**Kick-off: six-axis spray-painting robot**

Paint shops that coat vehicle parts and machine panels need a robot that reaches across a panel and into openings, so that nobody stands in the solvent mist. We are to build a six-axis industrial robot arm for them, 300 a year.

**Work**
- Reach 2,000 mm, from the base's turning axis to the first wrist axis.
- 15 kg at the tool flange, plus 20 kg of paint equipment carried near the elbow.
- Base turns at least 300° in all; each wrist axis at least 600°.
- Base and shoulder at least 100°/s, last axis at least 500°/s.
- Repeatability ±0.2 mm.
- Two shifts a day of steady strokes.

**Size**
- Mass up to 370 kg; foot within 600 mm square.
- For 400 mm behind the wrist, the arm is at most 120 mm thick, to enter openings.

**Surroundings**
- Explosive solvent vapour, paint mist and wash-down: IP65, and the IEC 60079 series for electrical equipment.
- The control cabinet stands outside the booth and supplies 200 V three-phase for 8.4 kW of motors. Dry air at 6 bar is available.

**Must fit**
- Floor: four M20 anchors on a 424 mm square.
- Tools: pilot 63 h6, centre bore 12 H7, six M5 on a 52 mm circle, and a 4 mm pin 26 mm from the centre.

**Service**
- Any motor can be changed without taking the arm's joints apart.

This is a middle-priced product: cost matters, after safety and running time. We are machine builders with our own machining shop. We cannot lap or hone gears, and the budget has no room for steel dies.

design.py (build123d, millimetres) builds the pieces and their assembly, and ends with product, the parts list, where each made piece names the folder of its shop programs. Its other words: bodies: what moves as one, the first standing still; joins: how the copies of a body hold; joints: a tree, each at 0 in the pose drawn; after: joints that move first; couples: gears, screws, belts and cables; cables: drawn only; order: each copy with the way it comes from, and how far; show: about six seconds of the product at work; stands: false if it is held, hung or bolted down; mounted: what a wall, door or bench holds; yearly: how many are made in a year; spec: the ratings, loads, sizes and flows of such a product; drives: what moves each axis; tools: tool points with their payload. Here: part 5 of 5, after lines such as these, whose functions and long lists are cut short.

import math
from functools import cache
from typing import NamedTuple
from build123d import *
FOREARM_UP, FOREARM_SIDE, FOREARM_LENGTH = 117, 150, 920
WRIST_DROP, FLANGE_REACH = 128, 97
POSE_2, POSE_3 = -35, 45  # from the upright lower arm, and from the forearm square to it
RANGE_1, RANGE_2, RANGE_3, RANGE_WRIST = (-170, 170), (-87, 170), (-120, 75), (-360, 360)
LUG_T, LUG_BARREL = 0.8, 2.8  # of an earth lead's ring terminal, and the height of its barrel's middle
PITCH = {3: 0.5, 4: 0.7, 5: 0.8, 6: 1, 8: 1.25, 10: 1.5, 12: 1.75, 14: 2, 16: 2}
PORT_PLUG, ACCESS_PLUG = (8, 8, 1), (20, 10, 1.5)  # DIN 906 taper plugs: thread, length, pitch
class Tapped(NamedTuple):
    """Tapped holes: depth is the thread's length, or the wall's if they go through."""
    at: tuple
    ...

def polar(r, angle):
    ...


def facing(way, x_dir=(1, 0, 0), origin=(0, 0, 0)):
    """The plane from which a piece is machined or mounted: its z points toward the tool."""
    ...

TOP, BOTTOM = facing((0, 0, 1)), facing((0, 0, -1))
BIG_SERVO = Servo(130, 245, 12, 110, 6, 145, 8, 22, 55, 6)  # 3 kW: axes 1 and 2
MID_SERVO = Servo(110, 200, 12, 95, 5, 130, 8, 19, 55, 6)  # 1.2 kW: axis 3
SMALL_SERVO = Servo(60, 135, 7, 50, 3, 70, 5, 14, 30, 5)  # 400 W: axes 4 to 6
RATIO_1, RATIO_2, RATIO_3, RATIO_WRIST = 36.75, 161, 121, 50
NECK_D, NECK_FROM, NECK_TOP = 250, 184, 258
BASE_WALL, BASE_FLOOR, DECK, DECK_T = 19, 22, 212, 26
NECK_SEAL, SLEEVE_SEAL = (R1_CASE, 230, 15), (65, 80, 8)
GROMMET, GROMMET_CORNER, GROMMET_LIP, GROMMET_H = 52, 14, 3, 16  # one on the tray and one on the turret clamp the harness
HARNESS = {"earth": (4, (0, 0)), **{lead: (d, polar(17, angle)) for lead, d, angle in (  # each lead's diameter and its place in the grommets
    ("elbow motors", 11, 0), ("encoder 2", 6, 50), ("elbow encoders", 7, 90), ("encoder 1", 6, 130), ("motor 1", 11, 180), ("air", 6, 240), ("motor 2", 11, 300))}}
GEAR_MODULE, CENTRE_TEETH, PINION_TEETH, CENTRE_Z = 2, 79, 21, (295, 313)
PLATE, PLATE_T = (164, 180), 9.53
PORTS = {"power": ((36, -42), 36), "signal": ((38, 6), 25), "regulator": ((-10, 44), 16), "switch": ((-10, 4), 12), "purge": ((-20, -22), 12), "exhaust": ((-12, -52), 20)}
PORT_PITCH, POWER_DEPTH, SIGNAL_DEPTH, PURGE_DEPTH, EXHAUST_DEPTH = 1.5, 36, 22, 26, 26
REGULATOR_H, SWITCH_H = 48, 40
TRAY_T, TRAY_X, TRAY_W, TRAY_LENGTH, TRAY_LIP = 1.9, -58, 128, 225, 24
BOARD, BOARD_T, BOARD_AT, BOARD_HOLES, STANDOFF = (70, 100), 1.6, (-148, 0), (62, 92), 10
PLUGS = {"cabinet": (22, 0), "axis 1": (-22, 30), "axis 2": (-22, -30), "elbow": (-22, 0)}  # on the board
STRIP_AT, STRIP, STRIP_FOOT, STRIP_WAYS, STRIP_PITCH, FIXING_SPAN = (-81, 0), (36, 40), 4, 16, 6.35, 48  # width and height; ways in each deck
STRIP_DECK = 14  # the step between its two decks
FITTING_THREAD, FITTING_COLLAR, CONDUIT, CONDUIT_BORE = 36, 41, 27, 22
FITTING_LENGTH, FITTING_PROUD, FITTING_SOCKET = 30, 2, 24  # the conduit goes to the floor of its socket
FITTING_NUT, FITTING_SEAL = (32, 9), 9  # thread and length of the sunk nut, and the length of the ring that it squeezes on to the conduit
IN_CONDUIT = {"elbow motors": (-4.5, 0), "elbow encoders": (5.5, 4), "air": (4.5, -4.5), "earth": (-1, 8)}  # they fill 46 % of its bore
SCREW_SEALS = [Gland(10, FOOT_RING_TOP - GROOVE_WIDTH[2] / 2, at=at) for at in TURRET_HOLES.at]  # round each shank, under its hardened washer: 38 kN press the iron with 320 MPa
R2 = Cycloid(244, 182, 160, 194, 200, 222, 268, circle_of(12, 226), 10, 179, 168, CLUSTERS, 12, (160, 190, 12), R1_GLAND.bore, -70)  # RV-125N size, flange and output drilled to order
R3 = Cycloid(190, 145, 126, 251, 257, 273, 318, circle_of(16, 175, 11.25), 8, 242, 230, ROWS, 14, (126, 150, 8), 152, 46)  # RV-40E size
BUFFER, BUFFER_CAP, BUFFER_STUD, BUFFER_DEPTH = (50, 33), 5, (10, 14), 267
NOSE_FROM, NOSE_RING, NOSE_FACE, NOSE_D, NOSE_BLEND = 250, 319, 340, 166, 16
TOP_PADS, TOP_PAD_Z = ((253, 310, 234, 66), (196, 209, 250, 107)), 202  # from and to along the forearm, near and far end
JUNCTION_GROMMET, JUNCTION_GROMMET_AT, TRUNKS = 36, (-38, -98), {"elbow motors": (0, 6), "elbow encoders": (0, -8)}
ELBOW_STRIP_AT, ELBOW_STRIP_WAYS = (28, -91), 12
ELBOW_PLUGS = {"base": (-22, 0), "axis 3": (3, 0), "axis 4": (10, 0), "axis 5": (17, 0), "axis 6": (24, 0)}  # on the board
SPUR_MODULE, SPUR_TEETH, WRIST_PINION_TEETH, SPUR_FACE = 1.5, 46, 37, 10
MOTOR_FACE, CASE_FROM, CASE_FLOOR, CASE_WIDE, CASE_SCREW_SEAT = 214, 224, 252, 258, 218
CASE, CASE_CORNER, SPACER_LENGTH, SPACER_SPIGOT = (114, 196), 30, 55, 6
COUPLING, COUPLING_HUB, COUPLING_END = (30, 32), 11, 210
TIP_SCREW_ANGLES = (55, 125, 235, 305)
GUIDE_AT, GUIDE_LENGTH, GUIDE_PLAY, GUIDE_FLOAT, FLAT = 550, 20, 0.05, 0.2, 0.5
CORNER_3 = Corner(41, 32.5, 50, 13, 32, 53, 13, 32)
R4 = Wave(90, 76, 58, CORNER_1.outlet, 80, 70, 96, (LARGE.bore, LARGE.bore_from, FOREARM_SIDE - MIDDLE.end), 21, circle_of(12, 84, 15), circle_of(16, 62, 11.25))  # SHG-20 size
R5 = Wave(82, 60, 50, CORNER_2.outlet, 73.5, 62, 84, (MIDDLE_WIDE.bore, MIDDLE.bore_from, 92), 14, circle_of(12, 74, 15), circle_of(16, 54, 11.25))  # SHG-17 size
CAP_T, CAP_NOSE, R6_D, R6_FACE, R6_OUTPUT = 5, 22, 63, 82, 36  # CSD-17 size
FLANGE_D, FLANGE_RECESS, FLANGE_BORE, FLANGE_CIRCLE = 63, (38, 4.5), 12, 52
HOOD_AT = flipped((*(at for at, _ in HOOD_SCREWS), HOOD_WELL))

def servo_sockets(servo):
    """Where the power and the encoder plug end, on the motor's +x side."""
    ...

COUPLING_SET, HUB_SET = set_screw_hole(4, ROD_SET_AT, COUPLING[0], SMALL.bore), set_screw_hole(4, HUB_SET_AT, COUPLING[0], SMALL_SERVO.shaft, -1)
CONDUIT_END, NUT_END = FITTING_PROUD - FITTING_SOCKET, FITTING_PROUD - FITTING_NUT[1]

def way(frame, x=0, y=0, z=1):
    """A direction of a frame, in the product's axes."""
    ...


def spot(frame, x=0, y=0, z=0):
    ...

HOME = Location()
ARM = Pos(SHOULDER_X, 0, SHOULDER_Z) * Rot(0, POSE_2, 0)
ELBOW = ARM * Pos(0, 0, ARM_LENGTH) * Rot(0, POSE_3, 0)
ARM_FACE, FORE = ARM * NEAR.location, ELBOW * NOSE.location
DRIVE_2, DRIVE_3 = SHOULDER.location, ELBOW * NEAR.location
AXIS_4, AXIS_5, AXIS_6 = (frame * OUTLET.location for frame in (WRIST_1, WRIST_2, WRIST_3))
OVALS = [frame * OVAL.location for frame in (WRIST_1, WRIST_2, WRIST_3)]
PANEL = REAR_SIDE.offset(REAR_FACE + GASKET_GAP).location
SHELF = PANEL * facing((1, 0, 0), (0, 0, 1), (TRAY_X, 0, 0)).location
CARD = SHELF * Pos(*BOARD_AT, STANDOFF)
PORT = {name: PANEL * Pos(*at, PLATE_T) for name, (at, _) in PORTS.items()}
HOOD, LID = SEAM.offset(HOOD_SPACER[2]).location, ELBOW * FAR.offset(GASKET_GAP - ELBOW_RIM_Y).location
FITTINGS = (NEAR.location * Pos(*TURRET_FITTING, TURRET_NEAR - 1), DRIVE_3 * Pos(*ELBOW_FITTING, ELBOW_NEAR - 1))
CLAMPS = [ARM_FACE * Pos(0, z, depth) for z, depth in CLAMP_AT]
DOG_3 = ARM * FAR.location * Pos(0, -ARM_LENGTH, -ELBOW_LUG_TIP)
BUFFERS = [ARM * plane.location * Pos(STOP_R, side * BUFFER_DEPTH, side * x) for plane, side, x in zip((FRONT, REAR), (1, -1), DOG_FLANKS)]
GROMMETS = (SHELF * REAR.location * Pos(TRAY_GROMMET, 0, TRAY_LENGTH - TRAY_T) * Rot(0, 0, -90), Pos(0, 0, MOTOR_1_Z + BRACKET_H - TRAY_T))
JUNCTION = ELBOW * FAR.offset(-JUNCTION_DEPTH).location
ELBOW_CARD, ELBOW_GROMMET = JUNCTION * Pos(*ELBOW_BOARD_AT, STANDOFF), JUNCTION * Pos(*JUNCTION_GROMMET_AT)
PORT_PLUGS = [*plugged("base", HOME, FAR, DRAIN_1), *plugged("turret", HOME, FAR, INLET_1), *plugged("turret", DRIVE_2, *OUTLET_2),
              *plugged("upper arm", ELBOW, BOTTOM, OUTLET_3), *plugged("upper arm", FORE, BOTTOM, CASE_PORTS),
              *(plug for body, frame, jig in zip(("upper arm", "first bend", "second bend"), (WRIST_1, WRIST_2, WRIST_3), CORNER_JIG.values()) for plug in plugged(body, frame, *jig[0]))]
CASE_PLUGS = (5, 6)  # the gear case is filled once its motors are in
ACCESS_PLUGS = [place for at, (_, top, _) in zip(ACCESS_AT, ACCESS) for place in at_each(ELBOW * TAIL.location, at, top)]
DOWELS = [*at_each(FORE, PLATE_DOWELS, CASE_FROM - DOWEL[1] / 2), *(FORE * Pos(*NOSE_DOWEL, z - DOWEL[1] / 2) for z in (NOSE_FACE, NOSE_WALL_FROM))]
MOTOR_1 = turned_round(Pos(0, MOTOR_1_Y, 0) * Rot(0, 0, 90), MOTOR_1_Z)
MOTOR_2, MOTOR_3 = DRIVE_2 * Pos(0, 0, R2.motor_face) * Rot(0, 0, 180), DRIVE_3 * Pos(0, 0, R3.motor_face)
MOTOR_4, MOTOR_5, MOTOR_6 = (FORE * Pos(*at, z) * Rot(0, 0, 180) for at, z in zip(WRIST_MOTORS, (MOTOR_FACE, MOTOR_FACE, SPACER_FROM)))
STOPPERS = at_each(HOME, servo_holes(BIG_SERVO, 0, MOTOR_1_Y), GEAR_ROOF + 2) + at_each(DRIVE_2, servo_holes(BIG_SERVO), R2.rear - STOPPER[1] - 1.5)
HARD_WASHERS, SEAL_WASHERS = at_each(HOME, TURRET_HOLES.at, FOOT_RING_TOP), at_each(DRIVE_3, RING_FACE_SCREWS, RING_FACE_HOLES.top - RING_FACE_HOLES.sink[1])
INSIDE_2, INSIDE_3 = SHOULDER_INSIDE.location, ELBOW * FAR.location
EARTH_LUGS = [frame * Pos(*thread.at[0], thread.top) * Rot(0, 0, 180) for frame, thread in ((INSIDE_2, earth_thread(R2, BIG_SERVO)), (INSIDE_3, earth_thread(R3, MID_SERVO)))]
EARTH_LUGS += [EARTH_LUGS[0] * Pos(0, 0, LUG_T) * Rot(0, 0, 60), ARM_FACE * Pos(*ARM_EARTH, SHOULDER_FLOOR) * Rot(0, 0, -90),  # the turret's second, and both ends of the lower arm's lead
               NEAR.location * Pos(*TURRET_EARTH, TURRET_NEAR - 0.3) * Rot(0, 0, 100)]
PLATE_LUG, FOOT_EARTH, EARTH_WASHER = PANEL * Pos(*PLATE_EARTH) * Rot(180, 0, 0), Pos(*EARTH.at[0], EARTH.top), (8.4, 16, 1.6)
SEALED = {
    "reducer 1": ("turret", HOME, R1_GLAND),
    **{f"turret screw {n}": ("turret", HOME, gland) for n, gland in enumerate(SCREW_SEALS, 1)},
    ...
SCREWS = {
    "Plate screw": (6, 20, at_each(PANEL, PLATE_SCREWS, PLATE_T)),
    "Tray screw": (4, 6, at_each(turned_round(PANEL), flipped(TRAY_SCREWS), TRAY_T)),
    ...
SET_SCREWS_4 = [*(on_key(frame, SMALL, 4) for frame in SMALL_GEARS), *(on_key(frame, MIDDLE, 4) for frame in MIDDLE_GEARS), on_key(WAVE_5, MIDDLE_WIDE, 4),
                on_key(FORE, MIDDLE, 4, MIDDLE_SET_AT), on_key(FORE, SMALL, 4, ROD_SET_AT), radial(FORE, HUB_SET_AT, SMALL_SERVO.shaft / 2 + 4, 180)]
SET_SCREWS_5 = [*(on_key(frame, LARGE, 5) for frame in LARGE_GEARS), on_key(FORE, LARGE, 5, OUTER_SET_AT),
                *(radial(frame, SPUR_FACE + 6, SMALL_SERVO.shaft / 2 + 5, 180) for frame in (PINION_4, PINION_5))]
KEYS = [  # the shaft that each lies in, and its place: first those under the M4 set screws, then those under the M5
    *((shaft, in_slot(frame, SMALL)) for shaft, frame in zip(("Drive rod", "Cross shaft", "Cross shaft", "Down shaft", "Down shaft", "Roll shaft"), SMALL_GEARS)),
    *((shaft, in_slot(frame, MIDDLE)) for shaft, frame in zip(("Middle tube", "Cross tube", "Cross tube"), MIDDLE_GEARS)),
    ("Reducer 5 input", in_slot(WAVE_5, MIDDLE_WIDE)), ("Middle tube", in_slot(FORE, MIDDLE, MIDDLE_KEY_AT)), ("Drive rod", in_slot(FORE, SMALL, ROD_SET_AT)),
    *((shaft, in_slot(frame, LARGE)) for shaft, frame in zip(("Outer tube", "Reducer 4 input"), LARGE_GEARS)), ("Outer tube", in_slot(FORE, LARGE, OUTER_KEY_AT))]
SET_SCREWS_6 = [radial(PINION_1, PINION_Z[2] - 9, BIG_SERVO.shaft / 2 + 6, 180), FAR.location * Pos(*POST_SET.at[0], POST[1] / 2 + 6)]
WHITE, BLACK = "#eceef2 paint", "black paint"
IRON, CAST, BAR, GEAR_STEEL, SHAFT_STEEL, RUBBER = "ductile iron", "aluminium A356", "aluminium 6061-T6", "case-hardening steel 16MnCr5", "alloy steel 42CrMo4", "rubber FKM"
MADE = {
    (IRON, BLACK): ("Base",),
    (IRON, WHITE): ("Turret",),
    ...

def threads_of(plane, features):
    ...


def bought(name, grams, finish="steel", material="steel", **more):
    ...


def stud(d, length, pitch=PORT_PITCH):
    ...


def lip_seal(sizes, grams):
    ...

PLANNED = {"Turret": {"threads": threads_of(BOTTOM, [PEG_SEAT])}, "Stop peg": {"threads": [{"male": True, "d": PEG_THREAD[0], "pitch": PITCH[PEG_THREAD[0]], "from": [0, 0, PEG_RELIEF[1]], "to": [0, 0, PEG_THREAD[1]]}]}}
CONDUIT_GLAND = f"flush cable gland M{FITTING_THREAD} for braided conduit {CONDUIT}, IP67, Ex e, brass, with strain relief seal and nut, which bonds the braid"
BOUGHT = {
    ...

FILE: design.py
    **{name: bought("backlash-free jaw coupling {} x {}, 7 N m, keyed bores 14 and 7".format(*COUPLING), 22, "aluminium", "aluminium", threads=threads_of(*hole)) for name, hole in (("Coupling", COUPLING_SET), ("Coupling hub", HUB_SET))},
    "Neck seal": lip_seal(NECK_SEAL, 140),
    "Sleeve seal": lip_seal(SLEEVE_SEAL, 14),
    "Shoulder seal": lip_seal(R2.seal, 95),
    "Elbow seal": lip_seal(R3.seal, 36),
    # What screws into a port comes with its O-ring under the hexagon or collar; that ring is one with it
    "Power connector": bought("keyed circular power connector M36, 250 V, 9 poles 40 A, 21 poles 13 A and earth, Ex e", 240, BLACK, "aluminium", threads=stud(PORTS["power"][1], POWER_DEPTH)),
    "Signal connector": bought("keyed circular signal connector M25, 16 poles, 24 V 2 A, Ex e", 90, BLACK, "aluminium", threads=stud(PORTS["signal"][1], SIGNAL_DEPTH)),
    "Purge connector": bought("keyed circular connector M12, 4 poles, 24 V, Ex i, potted on the two switches' blue leads", 25, "blue plastic", "plastic", threads=stud(PORTS["purge"][1], PURGE_DEPTH)),
    "Exhaust valve": bought("purge exhaust valve M20 that opens at 50 mbar, with flow switch, 24 V, Ex i, potted lead", 70, "brass", "brass", threads=stud(PORTS["exhaust"][1], EXHAUST_DEPTH)),
    "Air regulator": bought("purge air regulator M16, 6 bar in, 0.5 bar out", 120, "aluminium", "aluminium", threads=stud(PORTS["regulator"][1], 22)),
    "Pressure switch": bought("differential pressure switch M12, 50 Pa, 24 V, Ex i, potted lead", 60, "black plastic", "plastic", threads=stud(PORTS["switch"][1], 10)),
    **{name: bought(f"double-deck plug-in terminal strip, {2 * ways} through ways, pitch {STRIP_PITCH}, 250 V 41 A, Ex e", 16 * ways, "grey plastic", "plastic")
       for name, ways in (("Terminal strip", STRIP_WAYS), ("Elbow terminal strip", ELBOW_STRIP_WAYS))},
    "Conduit fitting": bought(CONDUIT_GLAND, 100, WHITE, "brass", threads=stud(FITTING_THREAD, FITTING_LENGTH) + threads_of(TOP, [Tapped(((0, 0),), FITTING_PROUD, *FITTING_NUT, fine=PORT_PITCH)])),
    "Conduit seal": bought(CONDUIT_GLAND, 4, "black rubber", RUBBER),
    "Conduit nut": bought(CONDUIT_GLAND, 15, BLACK, "brass", threads=[stud(*FITTING_NUT)[0] | {"from": [0, 0, FITTING_PROUD], "to": [0, 0, NUT_END]}]),
    "Grease plug": bought("screw plug DIN 908 M10x1", 7, "zinc steel", threads=stud(10, 8, 1)),
    "Plug ring": bought("sealing ring DIN 7603 A 10 x 14, copper", 0.6, "copper", "copper"),
    **{name: bought("taper screw plug DIN 906 M{0}x{2}".format(*plug), grams, WHITE, threads=stud(*plug)) for name, plug, grams in (("Port plug", PORT_PLUG, 2.5), ("Access plug", ACCESS_PLUG, 20))},
    "Stop buffer": bought("polyurethane stop buffer {} x {}, 95 Shore A, with steel cap and M{} stud".format(*BUFFER, BUFFER_STUD[0]), 190, "white rubber", "rubber", threads=stud(*BUFFER_STUD, PITCH[BUFFER_STUD[0]])),
}


def each(name, *numbers):
    """Copies of a piece: these numbers, or all its screws."""
    return [f"{name}-{n}" for n in numbers or range(1, len(SCREWS[name][2]) + 1)]


def one(*names):
    return [f"{name}-1" for name in names]


def rings(name, n):
    return [f"Inner ring {name}-{n}", f"Outer ring {name}-{n}"]


def unit(n):
    return [f"Reducer {n} {part}-1" for part in ("case", "carrier" if n == 1 else "output", "input")]


def cover(n):
    return [*one(f"Oval gasket {n}", f"Oval cover {n}"), *each("Cover screw", *range(4 * n - 3, 4 * n + 1))]


def o_ring(seals):
    size = lambda name: "{0.bore}x{0.cord}".format(SEALED[name][2])
    return f"O-ring {size(seals)}-{[name for name in SEALED if size(name) == size(seals)].index(seals) + 1}"


def mitres(size, *numbers):
    """The mitre gears of a size, counted along their train: right and left hands take turns."""
    return [f"{size} mitre gear-{(n + 1) // 2}" if n % 2 else f"{size} left mitre gear-{n // 2}" for n in numbers]


def numbered(name, places):
    return each(name, *range(1, len(places) + 1))


def all_of(*names):
    return [copy for name in names for copy in each(name)]


GLAND_PARTS = ("Conduit fitting", "Conduit seal", "Conduit nut")
BODIES = {
    "base": ["Base-1"],
    "turret": [*one("Turret", "Reducer 1 case", "Sleeve seal", "Stop peg", "Peg sleeve", "Reducer 2 case", "Shoulder ring", "Shoulder seal", "Turret gasket", "Turret hood", "Well cap", *GLAND_PARTS, "Harness bracket"),
               *each("Large motor", 1, 2), *each("Motor screw", *range(1, 9)), *all_of("Turret screw", "Shoulder ring screw", "Hood screw", "Bracket screw"), "Cable grommet-2",
               *numbered("Stopper", STOPPERS), *numbered("Hardened washer", HARD_WASHERS), *numbered("Hood washer", HOOD_AT), *each("Earth lug M6", 1, 3, 5), *each("Earth screw", 1, 4)],
    "lower arm": [*one("Lower arm", "Reducer 2 output", "Reducer 3 output", "Elbow dog", "Grip cap", "Clamp cap"), "Earth lug M6-4", "Earth screw-3", *each("Shoulder plate", 1, 2, 3), *all_of("Shoulder screw", "Elbow screw", "Clamp screw", "Dog screw"),
                  *(copy for name in ("Elbow plate", "Plug ring", "Grease plug", "Stop buffer", "Clamp base") for copy in each(name, 1, 2))],
    "upper arm": [*one("Elbow housing", "Reducer 3 case", "Elbow ring", "Elbow seal", "Elbow motor", "Elbow gasket", "Elbow hood", "Gear case", "Motor plate", "Motor spacer", "Forearm", "Bearing retainer", "Wrist housing 1", "Reducer 4 case"),
                  *one("Junction plate", "Elbow grommet", "Elbow terminal strip", "Elbow board"), *each("Standoff", 5, 6, 7, 8), *each("Board screw", 5, 6, 7, 8), *each("Clinch nut", 3, 4), *each("Strip screw", 3, 4),
                  *(f"{name}-2" for name in GLAND_PARTS), "Earth lug M6-2", "Earth screw-2", "Small dowel-1", *numbered("Dowel", DOWELS), *each("Wrist motor", 1, 2, 3), *each("Motor screw", 9, 10, 11, 12), *each("Outer ring 6806", 1, 2), *cover(1),
                  *each("Pilot ring", 1, 2), *numbered("Access plug", ACCESS_PLUGS), *numbered("Seal washer M5", SEAL_WASHERS), *all_of("Junction screw", "Case screw", "Retainer screw"),
                  *all_of("Reducer 3 screw", "Elbow ring screw", "Ring face screw", "Elbow hood screw", "Motor plate screw", "Wrist motor screw", "Spacer screw", "Forearm screw", "Wrist screw", "Reducer 4 screw")],
    "first bend": [*one("Wrist housing 2", "Reducer 4 output", "Reducer 5 case"), *cover(2), *all_of("Output 4 screw", "Reducer 5 screw")],
    "second bend": [*one("Wrist housing 3", "Reducer 5 output", "Bearing cap", "Reducer 6 case"), *cover(3), *each("Outer ring 687", 6, 7), *all_of("Output 5 screw", "Reducer 6 screw")],
    "flange": [*one("Tool flange", "Reducer 6 output"), *each("Flange screw")],
    "centre gear": [*one("Centre gear", "Reducer 1 input"), *each("Centre gear screw")],
    "rotor 1": one("Large rotor", "Turret pinion", "Set screw M6"),
    "rotor 2": ["Large rotor-2", "Reducer 2 input-1", "Input gear screw-1"],
    "rotor 3": ["Elbow rotor-1", "Reducer 3 input-1", "Input gear screw-2"],
    "rotor 4": ["Wrist rotor-1", "Wrist pinion-1", "Set screw M5-4"],
    "rotor 5": ["Wrist rotor-2", "Wrist pinion-2", "Set screw M5-5"],
    "outer tube": [*one("Outer tube", "Outer spur gear", "Large mitre gear", "Large shim", "Tube steady", "Outer ring 6702", "Steady snap ring"), *each("Set screw M5", 1, 3), *each("Inner ring 6806", 1, 2), *each("Outer ring 6802", 1, 2)],
    "middle tube": [*one("Middle tube", "Middle spur gear", "Middle mitre gear", "Middle shim", "Rod guide", "Inner ring 6702", "Tube snap ring"), *each("Set screw M4", 7, 11), *each("Inner ring 6802", 1, 2), *each("Outer ring 687", 1, 5)],
    "drive rod": [*one("Drive rod", "Coupling", "Coupling hub", "Small mitre gear", "Small shim"), "Wrist rotor-3", *each("Rod snap ring", 1, 2), *each("Set screw M4", 1, 12, 13), *each("Inner ring 687", 1, 5)],
    "wave 4": ["Reducer 4 input-1", *mitres("Large", 2), "Set screw M5-2", *each("Outer ring 6802", 3, 4)],
    "cross tube": ["Cross tube-1", *mitres("Middle", 2, 3), *each("Middle shim", 2, 3), *each("Set screw M4", 8, 9), *each("Inner ring 6802", 3, 4), *each("Outer ring 687", 2, 3)],
    "cross shaft": ["Cross shaft-1", *mitres("Small", 2, 3), *each("Small shim", 2, 3), *each("Set screw M4", 2, 3), *each("Inner ring 687", 2, 3)],
    "wave 5": [*one("Reducer 5 input", "Wave mitre gear", "Outer ring 697"), "Set screw M4-10", "Outer ring 687-4"],
    "down shaft": [*one("Down shaft", "Distance sleeve", "Inner ring 697"), *mitres("Small", 4, 5), *each("Small shim", 4, 5), *each("Set screw M4", 4, 5), "Inner ring 687-4"],
    "wave 6": [*one("Roll shaft", "Reducer 6 input", "End washer", "End screw"), *mitres("Small", 6), "Small shim-6", "Set screw M4-6", *each("Inner ring 687", 6, 7)],
}
for seals, (body, _, _) in SEALED.items():
    BODIES[body].append(o_ring(seals))
for n, (body, _) in enumerate(PORT_PLUGS, 1):
    BODIES[body].append(f"Port plug-{n}")

for n, (shaft, _) in enumerate(KEYS, 1):
    next(body for body in BODIES.values() if f"{shaft}-1" in body).append(f"Key-{n}")
BEARING_SEATS = {  # the shaft and the housing that each is pressed to; the rear 6806 slides in its housing
    "6806": [one("Outer tube", "Forearm"), one("Outer tube")],
    "6802": [("Middle tube-1", "Large mitre gear-1"), ("Middle tube-1", "Outer spur gear-1"), ("Cross tube-1", *mitres("Large", 2)), ("Cross tube-1", "Reducer 4 input-1")],
    "687": [("Drive rod-1", "Middle mitre gear-1"), *(("Cross shaft-1", gear) for gear in mitres("Middle", 2, 3)), ("Down shaft-1", "Wave mitre gear-1"), ("Drive rod-1", "Middle spur gear-1"), *[("Roll shaft-1", "Bearing cap-1")] * 2],
    "697": [("Down shaft-1", "Reducer 5 input-1")],
    "6702": [one("Middle tube", "Tube steady")],
}
PRESSED = [
    *((ring, seat) for name, seats in BEARING_SEATS.items() for n, pair in enumerate(seats, 1) for ring, seat in zip(rings(name, n), pair)),
    *((copy, "Tray-1") for copy in (*each("Standoff", 1, 2, 3, 4), *each("Clinch nut", 1, 2))),
    *((copy, "Junction plate-1") for copy in (*each("Standoff", 5, 6, 7, 8), *each("Clinch nut", 3, 4), "Elbow grommet-1")),
    *((copy, "Turret-1") for copy in (*numbered("Stopper", STOPPERS), *(o_ring(f"turret screw {n}") for n, _ in enumerate(SCREW_SEALS, 1)))),
    *((copy, "Gear case-1") for copy in each("Dowel", 1, 2, 4)),
    *((o_ring(seals), copy) for seals in ("guide rear", "guide front") for copy in one("Rod guide", "Middle tube")),
    *((o_ring(seals), copy) for seals in ("steady rear", "steady front") for copy in one("Tube steady", "Outer tube")),
    *((f"Key-{n}", f"{shaft}-1") for n, (shaft, _) in enumerate(KEYS, 1)),
    *zip(each("Cable grommet", 1, 2), one("Tray", "Harness bracket")),
    ("Dowel-3", "Forearm-1"), one("Small dowel", "Forearm"), one("Well cap", "Turret hood"),
    one("Cable sleeve", "Base"), one("Neck seal", "Base"), one("Sleeve seal", "Turret"), one("Shoulder seal", "Shoulder ring"), one("Elbow seal", "Elbow ring"),
]
RETAINED = list(zip(each("Pilot ring", 1, 2), each("Wrist motor", 1, 2)))  # slip fits, which retaining compound holds and seals
SNAPPED = [*((ring, "Drive rod-1") for ring in each("Rod snap ring", 1, 2)), one("Tube snap ring", "Middle tube"), one("Steady snap ring", "Tube steady")]


def hinge(name, on, moves, frame, z, limits=None, pose=0, back=False):
    joint = {"name": name, "type": "hinge", "on": on, "moves": moves, "at": spot(frame, z=z), "axis": way(frame, z=-1 if back else 1)}
    return joint | ({"range": [limit - pose for limit in limits]} if limits else {})


def spinning(body, on, frame, z, back=False):
    return hinge(body, on, body, frame, z, back=back)


def couple(follows, drive, ratio, between, **more):
    return {"follows": follows, "drive": drive, "ratio": ratio, "between": between, **more}


def put(names, frame, travel, x=0, y=0, z=1):
    return {"put": [names] if isinstance(names, str) else names, "from": way(frame, x, y, z), "travel": travel}


def screw_in(name, *numbers):
    _, length, places = SCREWS[name]
    return put(each(name, *numbers), places[(numbers or (1,))[0] - 1], length + 5)


def set_in(d, n):
    return put(f"Set screw M{d}-{n}", {4: SET_SCREWS_4, 5: SET_SCREWS_5, 6: SET_SCREWS_6}[d][n - 1], 5 * d)


def seal(seals, z=1):
    return put(o_ring(seals), SEALED[seals][1], 45, z=z)


def key_in(d, n):
    """The key that lies under a set screw."""
    key = n if d == 4 else n + len(KEYS) - 3
    return put(f"Key-{key}", KEYS[key - 1][1], 6)


def keyed(gear, frame, travel, d, n, z=1):
    """A key, the gear or hub that slides over it, and the set screw that bears on the key."""
    return key_in(d, n), put(gear, frame, travel, z=z), set_in(d, n)


def mitre(size, n, frame, set_screw, z=1):
    """A shim, and the gear that it sets."""
    return put(f"{size} shim-{n}", frame, 20, z=z), *keyed(mitres(size, n), frame, 20, *set_screw, z)


def group(name, first, *steps):
    return {"group": name, "steps": [{"put": [first] if isinstance(first, str) else first}, *steps]}


def along_path(names, *moves):
    """Several straight moves in the frame of the elbow."""
    return {"put": names, "path": [way(ELBOW, *move) for move in moves]}


def by_the_opening(names, back, up=0):
    """Into the elbow housing from its open side, and then forward to the motor plate."""
    return along_path(names, (-back, 0, 0), *[(0, 0, up)] * bool(up), (0, 260, 0))


def wrist_motor(n, back, screw, first):
    """A wrist motor, which finds its gear or coupling alone and in sight, and its lower and upper screws."""
    return by_the_opening([f"@motor {n}"], back), *(by_the_opening(each(screw, *(first + k for k in pair)), SCREWS[screw][1] + 2, up) for pair, up in (((0, 3), -22), ((1, 2), 16)))


ORDER = [
    {"put": ["Base-1"]},
    put("Stop post-1", HOME, 120),
    set_in(6, 2),
    put("Earth washer-1", HOME, 10),
    screw_in("Foot earth screw"),
    put("Cable sleeve-1", HOME, 60),
    put("Neck seal-1", HOME, 110),
    put(unit(1), HOME, 150),
    screw_in("Carrier screw"),
    seal("reducer 1"),
    put("Centre gear-1", HOME, 70),
    screw_in("Centre gear screw"),
    group("turret", "Turret-1", put(each("Stopper", 1, 2, 3, 4), HOME, 60, z=-1), put(each("Stopper", 5, 6, 7, 8), DRIVE_2, 60)),
    put("@turret", HOME, 120),
    put([o_ring(f"turret screw {n}") for n, _ in enumerate(SCREW_SEALS, 1)], HOME, 25),
    put(numbered("Hardened washer", HARD_WASHERS), HOME, 25),
    screw_in("Turret screw"),
    put("Sleeve seal-1", HOME, 20),
    group("peg", "Stop peg-1", put("Peg sleeve-1", HOME, 45)),
    put("@peg", HOME, 80, z=-1),
    group("reducer 2", unit(2)[:2], seal("reducer 2 rear", -1), seal("reducer 2 front"), seal("grease 2")),
    put("@reducer 2", DRIVE_2, 80),
    group("shoulder ring", "Shoulder ring-1", put("Shoulder seal-1", DRIVE_2, 70, z=-1), seal("shoulder ring", -1)),
    put("@shoulder ring", DRIVE_2, 80),
    screw_in("Shoulder ring screw"),
    *(put(f"{name}-1", DRIVE_2, 35) for name in GLAND_PARTS),
    put("Earth lug M6-5", DRIVE_2, 20),
    screw_in("Earth screw", 4),
    put("Earth lug M6-1", INSIDE_2, 20),
    put("Earth lug M6-3", INSIDE_2, 20),
    screw_in("Earth screw", 1),
    group("bracket", "Harness bracket-1", put("Cable grommet-2", HOME, 20)),
    put("@bracket", HOME, 300),
    screw_in("Bracket screw"),
    group("motor 1", ["Large motor-1", "Large rotor-1"], put("Turret pinion-1", MOTOR_1, 50), set_in(6, 1)),
    seal("motor 1"),
    put("@motor 1", HOME, 380),
    screw_in("Motor screw", 1, 2, 3, 4),
    group("motor 2", ["Large motor-2", "Large rotor-2"], put("Reducer 2 input-1", DRIVE_2, 60), put("Input gear screw-1", DRIVE_2, 60)),
    seal("motor 2"),
    put("@motor 2", DRIVE_2, 420, z=-1),
    screw_in("Motor screw", 5, 6, 7, 8),
    group("lower arm", "Lower arm-1",
          *(put(f"Stop buffer-{n}", place, 16) for n, place in enumerate(BUFFERS, 1)), put("Elbow dog-1", DOG_3, 25), screw_in("Dog screw"),
          put(each("Plug ring", 1, 2), ARM_FACE, 60), put(each("Grease plug", 1, 2), ARM_FACE, 60), put("Earth lug M6-4", ARM_FACE, 90), screw_in("Earth screw", 3)),
    put("@lower arm", DRIVE_2, 80),
    put(each("Shoulder plate", 1, 2, 3), ARM_FACE, 100),
    screw_in("Shoulder screw"),
    group("rod guide", "Rod guide-1", seal("guide rear", -1), seal("guide front")),
    group("rod", "Drive rod-1", put("Rod snap ring-1", FORE, 360, z=-1), put("@rod guide", FORE, 370), put("Rod snap ring-2", FORE, 350)),
    group("steady", "Tube steady-1", put(rings("6702", 1), FORE, 10), put("Steady snap ring-1", FORE, 6), seal("steady rear", -1), seal("steady front")),
    group("middle tube", "Middle tube-1",  # here and on axis 4, three pins through the middle mitre gear bear on the outer ring while it is pressed into the large gear
          put(rings("6802", 1), FORE, 25), *mitre("Middle", 1, FORE, (4, 7)), put(rings("687", 1), FORE, 12),
          put("Large mitre gear-1", FORE, 680, z=-1), put("@steady", FORE, 350, z=-1), put("Tube snap ring-1", FORE, 340, z=-1)),
    group("forearm", "Forearm-1",
          put("Dowel-3", FORE, 14, z=-1), put("Small dowel-1", FORE, 12),
          put(rings("6806", 1), FORE, 12), put("Outer tube-1", FORE, 630, z=-1), put(rings("6806", 2), FORE, 30, z=-1), *keyed("Outer spur gear-1", FORE, 25, 5, 3, -1),
          put("Large shim-1", FORE, 20), key_in(5, 1), put("Bearing retainer-1", FORE, 20), screw_in("Retainer screw"),
          put("@middle tube", FORE, 690), set_in(5, 1), put("@rod", FORE, 720, z=-1),
          put(rings("6802", 2), FORE, 50, z=-1), *keyed("Middle spur gear-1", FORE, 45, 4, 11, -1), put(rings("687", 5), FORE, 25, z=-1), *keyed("Coupling-1", FORE, 25, 4, 12, -1),
          *mitre("Small", 1, FORE, (4, 1)), seal("nose")),
    *(group(f"motor {n + 3}", [f"Wrist motor-{n}", f"Wrist rotor-{n}"], put(f"Pilot ring-{n}", FORE, 35), seal(f"motor {n + 3}"), put(f"Wrist pinion-{n}", FORE, 30), set_in(5, n + 3)) for n in (1, 2)),
    group("motor 6", ["Wrist motor-3", "Wrist rotor-3"], seal("motor 6", -1), put("Coupling hub-1", FORE, 20), set_in(4, 13)),
    group("spacer", "Motor spacer-1", seal("spacer", -1)),
    group("gear case", "Gear case-1",  # flange sealant closes the case against its plate
          put(each("Dowel", 1, 2), FORE, 12, z=-1), put("Motor plate-1", FORE, 15, z=-1), screw_in("Motor plate screw"), put("Dowel-4", FORE, 12), seal("gear case")),
    group("junction", "Junction plate-1",
          put(each("Standoff", 5, 6, 7, 8), JUNCTION, 15, z=-1), put(each("Clinch nut", 3, 4), JUNCTION, 8, z=-1), put("Elbow grommet-1", JUNCTION, 20),
          put("Elbow terminal strip-1", JUNCTION, 40), screw_in("Strip screw", 3, 4), put("Elbow board-1", JUNCTION, 30), screw_in("Board screw", 5, 6, 7, 8)),
    group("motor 3", ["Elbow motor-1", "Elbow rotor-1"], put("Reducer 3 input-1", DRIVE_3, 60), put("Input gear screw-2", DRIVE_3, 60)),
    group("cross tube", "Cross tube-1", put(rings("6802", 3), AXIS_4, 25, z=-1), *mitre("Middle", 2, AXIS_4, (4, 8), -1), put(rings("687", 2), AXIS_4, 12, z=-1)),
    group("axis 4", unit(4),
          seal("reducer 4 case", -1), seal("reducer 4 output"), *keyed(mitres("Large", 2), AXIS_4, 20, 5, 2, -1), put("@cross tube", AXIS_4, 100, z=-1),
          put(rings("6802", 4), AXIS_4, 25), *mitre("Middle", 3, AXIS_4, (4, 9)), put(rings("687", 3), AXIS_4, 12),
          put("Cross shaft-1", AXIS_4, 130), *mitre("Small", 2, AXIS_4, (4, 2), -1), *mitre("Small", 3, AXIS_4, (4, 3))),
    group("axis 5", unit(5),
          seal("reducer 5 case", -1), seal("reducer 5 output"), *keyed("Wave mitre gear-1", AXIS_5, 20, 4, 10, -1), put(rings("687", 4), AXIS_5, 12, z=-1), put(rings("697", 1), AXIS_5, 12),
          put("Down shaft-1", AXIS_5, 100), *mitre("Small", 4, AXIS_5, (4, 4), -1), put("Distance sleeve-1", AXIS_5, 35), *mitre("Small", 5, AXIS_5, (4, 5))),
    group("axis 6", "Bearing cap-1",
          seal("cap", -1), put(rings("687", 6), AXIS_6, 12, z=-1), put(rings("687", 7), AXIS_6, 12), put("Roll shaft-1", AXIS_6, 60), *mitre("Small", 6, AXIS_6, (4, 6), -1),
          put("Reducer 6 input-1", AXIS_6, 15), put("End washer-1", AXIS_6, 8), screw_in("End screw")),
    group("reducer 6", unit(6)[:2], seal("reducer 6", -1)),
    group("reducer 3", unit(3)[:2], seal("reducer 3 rear", -1), seal("reducer 3 front"), seal("grease 3")),
    group("elbow ring", "Elbow ring-1", put("Elbow seal-1", DRIVE_3, 60, z=-1), seal("elbow ring", -1)),
    group("upper arm", "Elbow housing-1",
          put("@reducer 3", DRIVE_3, 60), screw_in("Reducer 3 screw"), put("@elbow ring", DRIVE_3, 60), put(each("Elbow ring screw"), DRIVE_3, 260, z=-1), *(put(f"{name}-2", DRIVE_3, 35) for name in GLAND_PARTS),
          put(numbered("Seal washer M5", SEAL_WASHERS), DRIVE_3, 45), screw_in("Ring face screw"), put("Earth lug M6-2", INSIDE_3, 20), screw_in("Earth screw", 2),
          along_path(["@gear case"], (-86, 0, 0), (0, 9, 0), (0, 0, -14), (0, 240, 0)), screw_in("Case screw"),
          put("@forearm", FORE, 180), put(each("Forearm screw"), FORE, 480, z=-1), put(numbered("Access plug", ACCESS_PLUGS), FORE, 50, z=-1),
          *wrist_motor(4, 62, "Wrist motor screw", 1), by_the_opening(["@spacer"], 40), *wrist_motor(6, 42, "Spacer screw", 1), *wrist_motor(5, 45, "Wrist motor screw", 5),
          *(by_the_opening([f"Port plug-{n}"], 16, up) for n, up in zip(CASE_PLUGS, (12, -12))),
          seal("motor 3"), put("@motor 3", DRIVE_3, 300, z=-1), screw_in("Motor screw", 9, 10, 11, 12), put("@junction", JUNCTION, 60), screw_in("Junction screw"),
          seal("tip", -1), put("Wrist housing 1-1", FORE, 90), *({"put": each("Wrist screw", n), "path": [way(FORE, z=-25), way(FORE, *polar(40, angle))]} for n, angle in enumerate(TIP_SCREW_ANGLES, 1)),
          put("@axis 4", AXIS_4, 70), screw_in("Reducer 4 screw"), put("Wrist housing 2-1", AXIS_4, 70), screw_in("Output 4 screw"),
          put("@axis 5", AXIS_5, 60), screw_in("Reducer 5 screw"), put("Wrist housing 3-1", AXIS_5, 60), screw_in("Output 5 screw"),
          put("@axis 6", AXIS_6, 50), put("@reducer 6", AXIS_6, 25), screw_in("Reducer 6 screw"),
          put("Tool flange-1", AXIS_6, 15), screw_in("Flange screw"),
          *(put(names, frame, 20) for n, frame in enumerate(OVALS, 1) for names in (*cover(n)[:2], cover(n)[2:]))),
    put("@upper arm", DRIVE_3, 60, z=-1),
    put(each("Elbow plate", 1, 2), ARM_FACE, 60),
    screw_in("Elbow screw"),
    put(each("Clamp base", 1, 2), ARM_FACE, 70),
    put(one("Grip cap", "Clamp cap"), ARM_FACE, 50),
    screw_in("Clamp screw"),
    *(put(f"Port plug-{n}", place, 14) for n, (_, place) in enumerate(PORT_PLUGS, 1) if n not in CASE_PLUGS),
    group("tray", "Tray-1", put(each("Standoff", 1, 2, 3, 4), SHELF, 15, z=-1), put(each("Clinch nut", 1, 2), SHELF, 8, z=-1), put("Cable grommet-1", GROMMETS[0], 20)),
    group("panel", "Connector plate-1",
          put("@tray", PANEL, 20, z=-1), screw_in("Tray screw"), put("Earth lug M4-1", PLATE_LUG, 20), screw_in("Plate earth screw"),
          put(one("Air regulator", "Pressure switch"), PANEL, 30, z=-1),
          put("Terminal strip-1", SHELF, 40), screw_in("Strip screw", 1, 2), put("Encoder board-1", SHELF, 30), screw_in("Board screw", 1, 2, 3, 4),
          put(one("Power connector", "Signal connector", "Purge connector", "Exhaust valve"), PANEL, 65)),
    put("Plate gasket-1", PANEL, 10),
    put("@panel", PANEL, 250),
    screw_in("Plate screw"),
    put("Turret gasket-1", HOOD, 160),
    put(numbered("Hood washer", HOOD_AT), HOOD, 10),
    put("Turret hood-1", HOOD, 160),
    put(each("Hood screw"), HOOD, 160),
    put("Well cap-1", HOOD, 30),
    put("Elbow gasket-1", LID, 15),
    put("Elbow hood-1", LID, 40),
    screw_in("Elbow hood screw"),
]


def run(body, frame, *points):
    """Points of a cable on one body: (x, y, z), or (x, y, z, direction) where it leaves a plug or passes a guide."""
    return [(body, spot(frame, *p[:3]), way(frame, *p[3]) if len(p) > 3 else None) for p in points]


def cable(d, finish, *runs):
    points = [p for part in runs for p in part]
    heading = lambda k: [round(v, 3) for v in (Vector(points[k + 1][1]) - Vector(points[k - 1][1])).normalized()]
    return {"d": d, "finish": finish, "through": [[body, at, toward or heading(k)] for k, (body, at, toward) in enumerate(points)]}


UP, DOWN, AHEAD, BACK, ASIDE = (0, 0, 1), (0, 0, -1), (1, 0, 0), (-1, 0, 0), (0, 1, 0)
POWER, SIGNAL, SAFE, AIR, BOND = "orange rubber", "grey rubber", "blue rubber", "white plastic", "green rubber"


def from_port(name, depth):
    return run("base", PORT[name], (0, 0, -depth, DOWN))


def on_board(plug, heading):
    return run("base", CARD, (*PLUGS[plug], BOARD_T + 7, heading))


def on_strip(row, y, heading, deck=1):
    """Row 1 lies toward the plate; y counts toward the far side; deck 1 is the upper one."""
    return run("base", SHELF, (STRIP_AT[0] + row * STRIP[0] * (3 - 2 * deck) / 8, STRIP_AT[1] - y, TRAY_T + STRIP[1] - STRIP_DECK * (1 - deck), heading))


def on_elbow_board(plug, heading):
    return run("upper arm", ELBOW_CARD, (*ELBOW_PLUGS[plug], BOARD_T + 7, heading))


def on_elbow_strip(row, number, heading, deck=1):
    """Row 1 lies toward motor 3; the ways count from the rear."""
    x = ELBOW_STRIP_AT[0] + (number - (ELBOW_STRIP_WAYS + 1) / 2) * STRIP_PITCH
    return run("upper arm", JUNCTION, (x, ELBOW_STRIP_AT[1] + row * STRIP[0] * (3 - 2 * deck) / 8, TRAY_T + STRIP[1] - STRIP_DECK * (1 - deck), heading))


def over_the_board(y, z=120):
    return run("base", HOME, (-150, y, z))


def on_lug(body, lug, d, heading):
    return run(body, lug, (d + 10, 0, LUG_BARREL, heading))


# Between its two grommets the harness lies free for 0.95 m, in a loop that lets the plate be drawn out: axis 1 twists it 180 degrees a metre
HARNESS_LOOP = (((0, -10, 86), (1, -0.3, -0.35)), ((56, -20, 66), (1, 0.15, -0.25)), ((108, 44, 56), (0, 1, 0)), ((58, 146, 54), (-0.35, 1, 0)),
                ((-4, 210, 56), (-1, 0, 0.05)), ((-62, 150, 68), (0, -1, 0.3)), ((-28, 84, 106), (0.55, -1, 0.5)), ((0, 30, 136), (0.1, -1, 0.9)))


def up_the_sleeve(lead, finish, start, *ends):
    """A lead of the harness: from the tray's grommet round the loop and up to the turret's, which keeps the twist from its plug."""
    d, (x, y) = HARNESS[lead]
    clamped = lambda body, grommet: run(body, grommet, *((x, y, (TRAY_T + side * GROMMET_H) / 2, UP) for side in (-1, 1)))
    loop = [point for at, heading in HARNESS_LOOP for point in run("base", facing(heading, Vector(UP).cross(Vector(heading)), at).location, (x, y, 0, UP))]
    return cable(d, finish, start, clamped("base", GROMMETS[0]), loop, run("base", HOME, (x, y, DECK - DECK_T, UP)), clamped("turret", GROMMETS[1]), *ends)


def into_socket(body, motor, servo, encoder):
    return run(body, motor, (*servo_sockets(servo)[encoder], BACK))


def into_fitting(lead):
    return run("turret", FITTINGS[0], (*IN_CONDUIT[lead], -50, UP), (*IN_CONDUIT[lead], -FITTING_LENGTH, UP))


def from_fitting(lead):
    return run("upper arm", FITTINGS[1], (*IN_CONDUIT[lead], -FITTING_LENGTH, DOWN))


def trunk(lead, finish, *ends):
    """From the conduit through the junction's grommet, which takes its pull and twist."""
    gripped = run("upper arm", ELBOW_GROMMET, *((*TRUNKS[lead], (TRAY_T + side * GROMMET_H) / 2, UP) for side in (-1, 1)))
    return cable(HARNESS[lead][0], finish, from_fitting(lead), gripped, *ends)


def in_elbow(*points):
    return run("upper arm", ELBOW, *points)


def from_below(motor, encoder, bend):
    """A wrist motor's lead comes in under it from the open side, and turns up into its socket."""
    x, _, z = servo_sockets(SMALL_SERVO)[encoder]
    return run("upper arm", motor, (x + bend, bend, z, (0, -1, 0)), (x, 0, z, BACK))


# Supplies, all from the control cabinet, which holds their breakers and fuses, through the three connectors in the base:
#   200 V three-phase from six servo drivers: axes 1 and 2 17 A (40 A peak) on 2.5 mm2, axis 3 6.5 A (20 A) on 1.5 mm2, axes 4 to 6 2.8 A (8.5 A) on 0.75 mm2
#   24 V, 3.2 A from the cabinet's six brake outputs, a pair in each motor lead
#   24 V, 0.22 A for the encoders. A converter on each board makes their 5 V: 0.3 A for axes 1 and 2 in the base, 0.6 A for axes 3 to 6 in the elbow.
#     The longest 5 V lead, 1.6 m of AWG 24, loses 0.04 V. Each encoder has its RS-485 pair to its driver, and the screens go through to the cabinet
#   Ex i, from two barriers in the cabinet: the pressure switch and the exhaust valve's flow switch. They are live before the purge, and so have
#     a blue connector and potted leads of their own, with no bare terminal and nothing in common with another circuit
# Power connector (40 A poles: the phases of axes 1 to 3; 13 A poles: those of axes 4 to 6, and the brakes) > terminal strip (31 of its 32 ways) >
# motors 1 and 2, and by the conduit the elbow's terminal strip (20 of its 24 ways) > motors 3 to 6. Signal connector > encoder board > encoders 1 and 2,
# and by the conduit the elbow board > encoders 3 to 6. Parted at the junction, the leads are drawn out with the conduit.
# The purge switches and the cabinet's stop button drop the drivers' contactors, the brake outputs and the encoders' supply. Purge air goes by a hose from
# the regulator to the elbow's nose, and comes back through the conduit, the turret and the sleeve to the exhaust valve. The 4 mm2 earth runs from the strip
# to the plate and the turret, and on through the conduit to the elbow housing. A lead tied behind the conduit earths the lower arm;
# the foot has a screw for the booth's earth.
CONDUIT_WAY = [*run("turret", HOME, (94, -283, 335, (0.16, -0.98, 0.15))), *run("lower arm", ARM, (-22, -385, -28, (0.6, -0.08, 0.8))),
               *run("lower arm", CLAMPS[0], (0, -22, 0, ASIDE), (0, 10, 0, ASIDE)),
               *run("lower arm", ARM, (-11, -341, 223, (-0.5, 0.32, 0.8)), (-48, -354, 296, (-0.18, -0.56, 0.81)), (-7, -402, 384, (0.81, -0.11, 0.57)), (46, -372, 462, (0.03, 0.48, 0.87)),
                    (0, -352, 547, (-0.84, -0.1, 0.54)), (-43, -386, 641, (0.1, -0.38, 0.92)), (-15, -398, 701, (0.55, 0.12, 0.82))),
               *run("lower arm", CLAMPS[1], (0, -10, 0, ASIDE), (0, 22, 0, ASIDE)),
               *run("lower arm", ARM, (11, -409, 971, (0.24, 0.18, 0.95))), *run("upper arm", ELBOW, (-62, -368, 119, (-0.08, 0.83, 0.54)))]


def through_conduit(x=0, y=0):
    return run("turret", FITTINGS[0], *((x, y, z, UP) for z in (CONDUIT_END, FITTING_PROUD))) + CONDUIT_WAY + run("upper arm", FITTINGS[1], *((x, y, z, DOWN) for z in (FITTING_PROUD, CONDUIT_END)))


CABLES = [
    cable(CONDUIT, "black rubber", through_conduit()),
    cable(16, POWER, from_port("power", POWER_DEPTH), on_strip(1, -41, DOWN)),
    up_the_sleeve("motor 1", POWER, on_strip(-1, -35, UP, 0) + over_the_board(-28), run("turret", HOME, (-46, 4, 482), (-84, 50, 497, ASIDE), (-42, 90, 497, AHEAD), (0, 44, 495)), into_socket("turret", MOTOR_1, BIG_SERVO, 0)),
    up_the_sleeve("motor 2", POWER, on_strip(-1, 10, UP, 0) + over_the_board(12), into_socket("turret", MOTOR_2, BIG_SERVO, 0)),
    up_the_sleeve("elbow motors", POWER, on_strip(-1, 35, UP, 0) + over_the_board(32), run("turret", HOME, (56, 0, 470, AHEAD), (94, -22, 428), (90, -75, 362)), into_fitting("elbow motors")),
    cable(4, BOND, on_strip(1, 22, UP), run("base", HOME, (-250, 22, 160)), on_lug("base", PLATE_LUG, 4, BACK)),
    up_the_sleeve("earth", BOND, on_strip(-1, -10, UP) + over_the_board(-8), run("turret", HOME, (30, 4, 520), (88, -30, 580), (108, -135, 592)), on_lug("turret", EARTH_LUGS[0], 6, BACK)),
    cable(4, BOND, on_lug("turret", EARTH_LUGS[2], 6, AHEAD), run("turret", HOME, (150, -150, 628), (105, -135, 600), (84, -105, 540), (100, -92, 400)), into_fitting("earth"),
          through_conduit(*IN_CONDUIT["earth"]), from_fitting("earth"), in_elbow((-60, -218, 100)), on_lug("upper arm", EARTH_LUGS[1], 6, BACK)),
    cable(4, "black rubber", on_lug("turret", EARTH_LUGS[4], 6, AHEAD), run("turret", HOME, (54, -238, 352, (0.4, -1, -0.3)), (73, -288, 338)), run("lower arm", ARM, (-108, -345, -74), (-44, -366, -42), (-40, -340, -4)), on_lug("lower arm", EARTH_LUGS[3], 6, BACK)),
    cable(9, SIGNAL, from_port("signal", SIGNAL_DEPTH), run("base", HOME, (-228, 4, 126), (-185, 0, 112)), on_board("cabinet", DOWN)),
    up_the_sleeve("encoder 1", SIGNAL, on_board("axis 1", UP), run("turret", HOME, (-22, 14, 500), (-10, 8, 555)), into_socket("turret", MOTOR_1, BIG_SERVO, 1)),
    up_the_sleeve("encoder 2", SIGNAL, on_board("axis 2", UP), run("turret", HOME, (42, 42, 496)), into_socket("turret", MOTOR_2, BIG_SERVO, 1)),
    up_the_sleeve("elbow encoders", SIGNAL, on_board("elbow", UP), run("turret", HOME, (50, 18, 484, AHEAD), (104, -10, 428), (102, -75, 362)), into_fitting("elbow encoders")),
    up_the_sleeve("air", AIR, run("base", PORT["regulator"], (0, 0, -PLATE_T - REGULATOR_H, DOWN)) + run("base", HOME, (-198, 52, 106), (-150, 6, 102)), run("turret", HOME, (36, -26, 460, AHEAD), (78, -38, 420), (80, -80, 348)), into_fitting("air")),
    *(cable(3, SAFE, run("base", PORT["purge"], (0, side * 2, -PURGE_DEPTH, DOWN), (4, side * 14, -depth - 15, (0, side, 0))), run("base", PORT[port], (aside, 0, -depth, UP)))
      for port, side, depth, aside in (("switch", 1, PLATE_T + SWITCH_H, 0), ("exhaust", -1, EXHAUST_DEPTH, 7.5))),
    trunk("elbow motors", POWER, run("upper arm", JUNCTION, (-2, -94, 56, (1, 0, 0.3))), on_elbow_strip(-1, 9, (0.6, 0, -1))),
    trunk("elbow encoders", SIGNAL, run("upper arm", JUNCTION, (-13, -122, 46)), on_elbow_board("base", DOWN)),
    cable(9, POWER, on_elbow_strip(1, 12, (0.5, 0.4, 0.8), 0), in_elbow((100, -40, 44), (108, -80, 10)), into_socket("upper arm", MOTOR_3, MID_SERVO, 0)),
    cable(6, POWER, on_elbow_strip(1, 5, UP), in_elbow((46, -10, 74, (1, 0, -0.4)), (126, -40, 46), (133, -100, 44, (0, -1, 0))), from_below(MOTOR_4, 0, 20)),
    cable(6, POWER, on_elbow_strip(1, 9, (0.3, 0.2, 1)), in_elbow((72, -16, 76, (1, 0, -0.3)), (126, -32, 60)), from_below(MOTOR_5, 0, 20)),
    cable(6, POWER, on_elbow_strip(1, 1, UP), in_elbow((12, -10, 68, (1, 0, -0.8)), (72, -46, 54)), from_below(MOTOR_6, 0, 20)),
    cable(4, SIGNAL, on_elbow_board("axis 3", UP), in_elbow((56, -14, 116), (88, -10, 50, DOWN), (84, -30, 8)), into_socket("upper arm", MOTOR_3, MID_SERVO, 1)),
    cable(4, SIGNAL, on_elbow_board("axis 4", UP), in_elbow((70, -26, 134), (102, -34, 96, DOWN), (100, -66, 66, (0, -1, 0))), from_below(MOTOR_4, 1, 14)),
    cable(4, SIGNAL, on_elbow_board("axis 5", UP), in_elbow((72, -34, 128), (90, -40, 90, DOWN)), from_below(MOTOR_5, 1, 14)),
    cable(4, SIGNAL, on_elbow_board("axis 6", UP), in_elbow((72, -38, 124, (0.6, 0, -0.8)), (80, -46, 92, DOWN), (78, -76, 66, (0, -1, 0)), (54, -108, 66)), from_below(MOTOR_6, 1, 14)),
    cable(6, AIR, from_fitting("air"), in_elbow((-26, -206, 148), (40, -FOREARM_SIDE, 176), (CASE_FROM, -FOREARM_SIDE, FOREARM_UP + CASE[0] / 2 + 4, AHEAD))),
]

product = {
    "name": "Six-axis spray-painting robot, 2,000 mm reach",
    "yearly": 300,
    "pieces": {**{name: {"folder": name.lower().replace(" ", "_"), "material": material, "finish": finish, **PLANNED.get(name, {})} for (material, finish), names in MADE.items() for name in names}, **BOUGHT},
    "bodies": BODIES,
    "joins": [[*pair, kind] for kind, pairs in (("press", PRESSED), ("glue", RETAINED), ("snap", SNAPPED)) for pair in pairs],

    "joints": [
        # The ranges are the controller's. Just beyond them the peg meets the post on axis 1, a buffer meets a lug on axis 2, and the dog a lug on axis 3
        hinge("axis 1", "base", "turret", HOME, NECK_TOP, RANGE_1),
        # Only its last 25 degrees, far under the foot of a hung or raised robot, need the forearm lifted first to keep the wrist off the base
        hinge("axis 2", "turret", "lower arm", DRIVE_2, R2.face, RANGE_2, POSE_2, back=True) | {"after": {"axis 3": -POSE_3}},
        hinge("axis 3", "lower arm", "upper arm", DRIVE_3, R3.face, RANGE_3, POSE_3, back=True),
        hinge("axis 4", "upper arm", "first bend", AXIS_4, R4.flange_to, RANGE_WRIST),
        hinge("axis 5", "first bend", "second bend", AXIS_5, R5.flange_to, RANGE_WRIST),
        hinge("axis 6", "second bend", "flange", AXIS_6, R6_FACE, RANGE_WRIST),
        spinning("centre gear", "turret", HOME, CENTRE_Z[0]),
        spinning("rotor 1", "turret", MOTOR_1, 0, back=True),
        spinning("rotor 2", "turret", MOTOR_2, 0, back=True),
        spinning("rotor 3", "upper arm", MOTOR_3, 0, back=True),
        spinning("rotor 4", "upper arm", MOTOR_4, 0),
        spinning("rotor 5", "upper arm", MOTOR_5, 0),
        spinning("outer tube", "upper arm", FORE, GUIDE_AT),
        spinning("middle tube", "upper arm", FORE, GUIDE_AT),
        spinning("drive rod", "upper arm", FORE, GUIDE_AT),
        spinning("wave 4", "upper arm", AXIS_4, R4.flange_from),
        # Nested shafts run in bearings in the next one out; each is hinged on a housing on the same axis
        spinning("cross tube", "first bend", AXIS_4, R4.flange_to),
        spinning("cross shaft", "upper arm", AXIS_4, R4.flange_to),
        spinning("wave 5", "first bend", AXIS_5, R5.flange_from),
        spinning("down shaft", "second bend", AXIS_5, R5.flange_to),
        spinning("wave 6", "second bend", AXIS_6, CORNER_3.outlet),
    ],
    "couples": [
        couple("centre gear", "axis 1", -RATIO_1, one("Reducer 1 input", "Reducer 1 carrier"), unit=True),
        couple("rotor 1", "centre gear", -CENTRE_TEETH / PINION_TEETH, one("Turret pinion", "Centre gear")),
        couple("rotor 2", "axis 2", RATIO_2, one("Reducer 2 input", "Reducer 2 output"), unit=True),
        couple("rotor 3", "axis 3", -RATIO_3, one("Reducer 3 input", "Reducer 3 output"), unit=True),
        couple("wave 4", "axis 4", -RATIO_WRIST, one("Reducer 4 input", "Reducer 4 output"), unit=True),
        couple("outer tube", "wave 4", 1, mitres("Large", 1, 2)),
        couple("rotor 4", "outer tube", -SPUR_TEETH / WRIST_PINION_TEETH, one("Wrist pinion", "Outer spur gear")),
        couple("wave 5", "axis 5", -RATIO_WRIST, one("Reducer 5 input", "Reducer 5 output"), unit=True),
        couple("cross tube", "wave 5", 1, [*mitres("Middle", 3), "Wave mitre gear-1"]),
        # The wrist is a differential: the middle tube also takes axis 4's turn, and the cross shaft those of axes 4 and 5, one to one
        couple("middle tube", "cross tube", 1, mitres("Middle", 1, 2)),
        couple("rotor 5", "middle tube", -SPUR_TEETH / WRIST_PINION_TEETH, ["Wrist pinion-2", "Middle spur gear-1"]),
        couple("wave 6", "axis 6", -RATIO_WRIST, one("Reducer 6 input", "Reducer 6 output"), unit=True),
        couple("down shaft", "wave 6", 1, mitres("Small", 5, 6)),
        couple("cross shaft", "down shaft", 1, mitres("Small", 3, 4)),
        couple("drive rod", "cross shaft", 1, mitres("Small", 1, 2)),
    ],
    "drives": [  # within what the motor gives and the reducer bears; the wrist is rated under its reducers' permissible average torques of 44, 34 and 18 N m
        {"joint": "axis 1", "by": ["Large motor-1", "Large rotor-1"], "rated": 1055, "peak": 2450, "speed": 131.1, "brake": True},
        {"joint": "axis 2", "by": ["Large motor-2", "Large rotor-2"], "rated": 1225, "peak": 2695, "speed": 111.8, "brake": True},
        {"joint": "axis 3", "by": ["Elbow motor-1", "Elbow rotor-1"], "rated": 390, "peak": 1029, "speed": 196, "brake": True},
        {"joint": "axis 4", "by": ["Wrist motor-1", "Wrist rotor-1"], "rated": 39, "peak": 73, "speed": 392.1, "brake": True},
        {"joint": "axis 5", "by": ["Wrist motor-2", "Wrist rotor-2"], "rated": 31, "peak": 44, "speed": 392.1, "brake": True, "with": "axis 4"},
        {"joint": "axis 6", "by": ["Wrist motor-3", "Wrist rotor-3"], "rated": 17.6, "peak": 23, "speed": 600, "brake": True, "with": "axis 5"},  # and with axis 4
    ],
    "tools": [{"on": "Tool flange-1", "at": spot(AXIS_6, z=FLANGE_REACH), "payload_kg": 15}, {"on": "Elbow housing-1", "at": spot(ELBOW, NOSE_FROM, -FOREARM_SIDE, TOP_PAD_Z), "payload_kg": 20}],
    "cables": CABLES,
    "order": ORDER,
    "show": [
        {"move": {"axis 1": -40, "axis 2": 45, "axis 3": -55, "axis 4": 0, "axis 5": 40, "axis 6": 90}, "seconds": 1.2},
        {"move": {"axis 1": 40, "axis 5": -40, "axis 6": -90}, "seconds": 1.1},
        {"move": {"axis 2": 60, "axis 3": -45, "axis 4": -25}, "seconds": 0.4},
        {"move": {"axis 1": -40, "axis 5": 40, "axis 6": 270}, "seconds": 1.1},
        {"move": {"axis 2": 78, "axis 3": -40, "axis 4": -48}, "seconds": 0.4},
        {"move": {"axis 1": 40, "axis 5": -40, "axis 6": -120}, "seconds": 1.1},
        {"move": {"axis 1": 0, "axis 2": 0, "axis 3": 0, "axis 4": 0, "axis 5": 0, "axis 6": 0}, "seconds": 1.2},
    ],
    "stands": False,
    "mounted": ["Base-1"],
    "spec": {
        "grams": 330000, "ip": 65, "volts": 200, "watts": 8400,
        "mates": [["Tool flange-1", f"PCD {FLANGE_CIRCLE}"]],
        "loads": [{"on": "Tool flange-1", "newtons": 150, "way": [0, 0, -1], "at": spot(AXIS_6, z=FLANGE_REACH)}],
        "flows": [{"of": "air", "bar": 0.05, "in": spot(PORT["regulator"], z=10), "out": spot(PORT["exhaust"], z=10), "bore": 5}],
    },
}
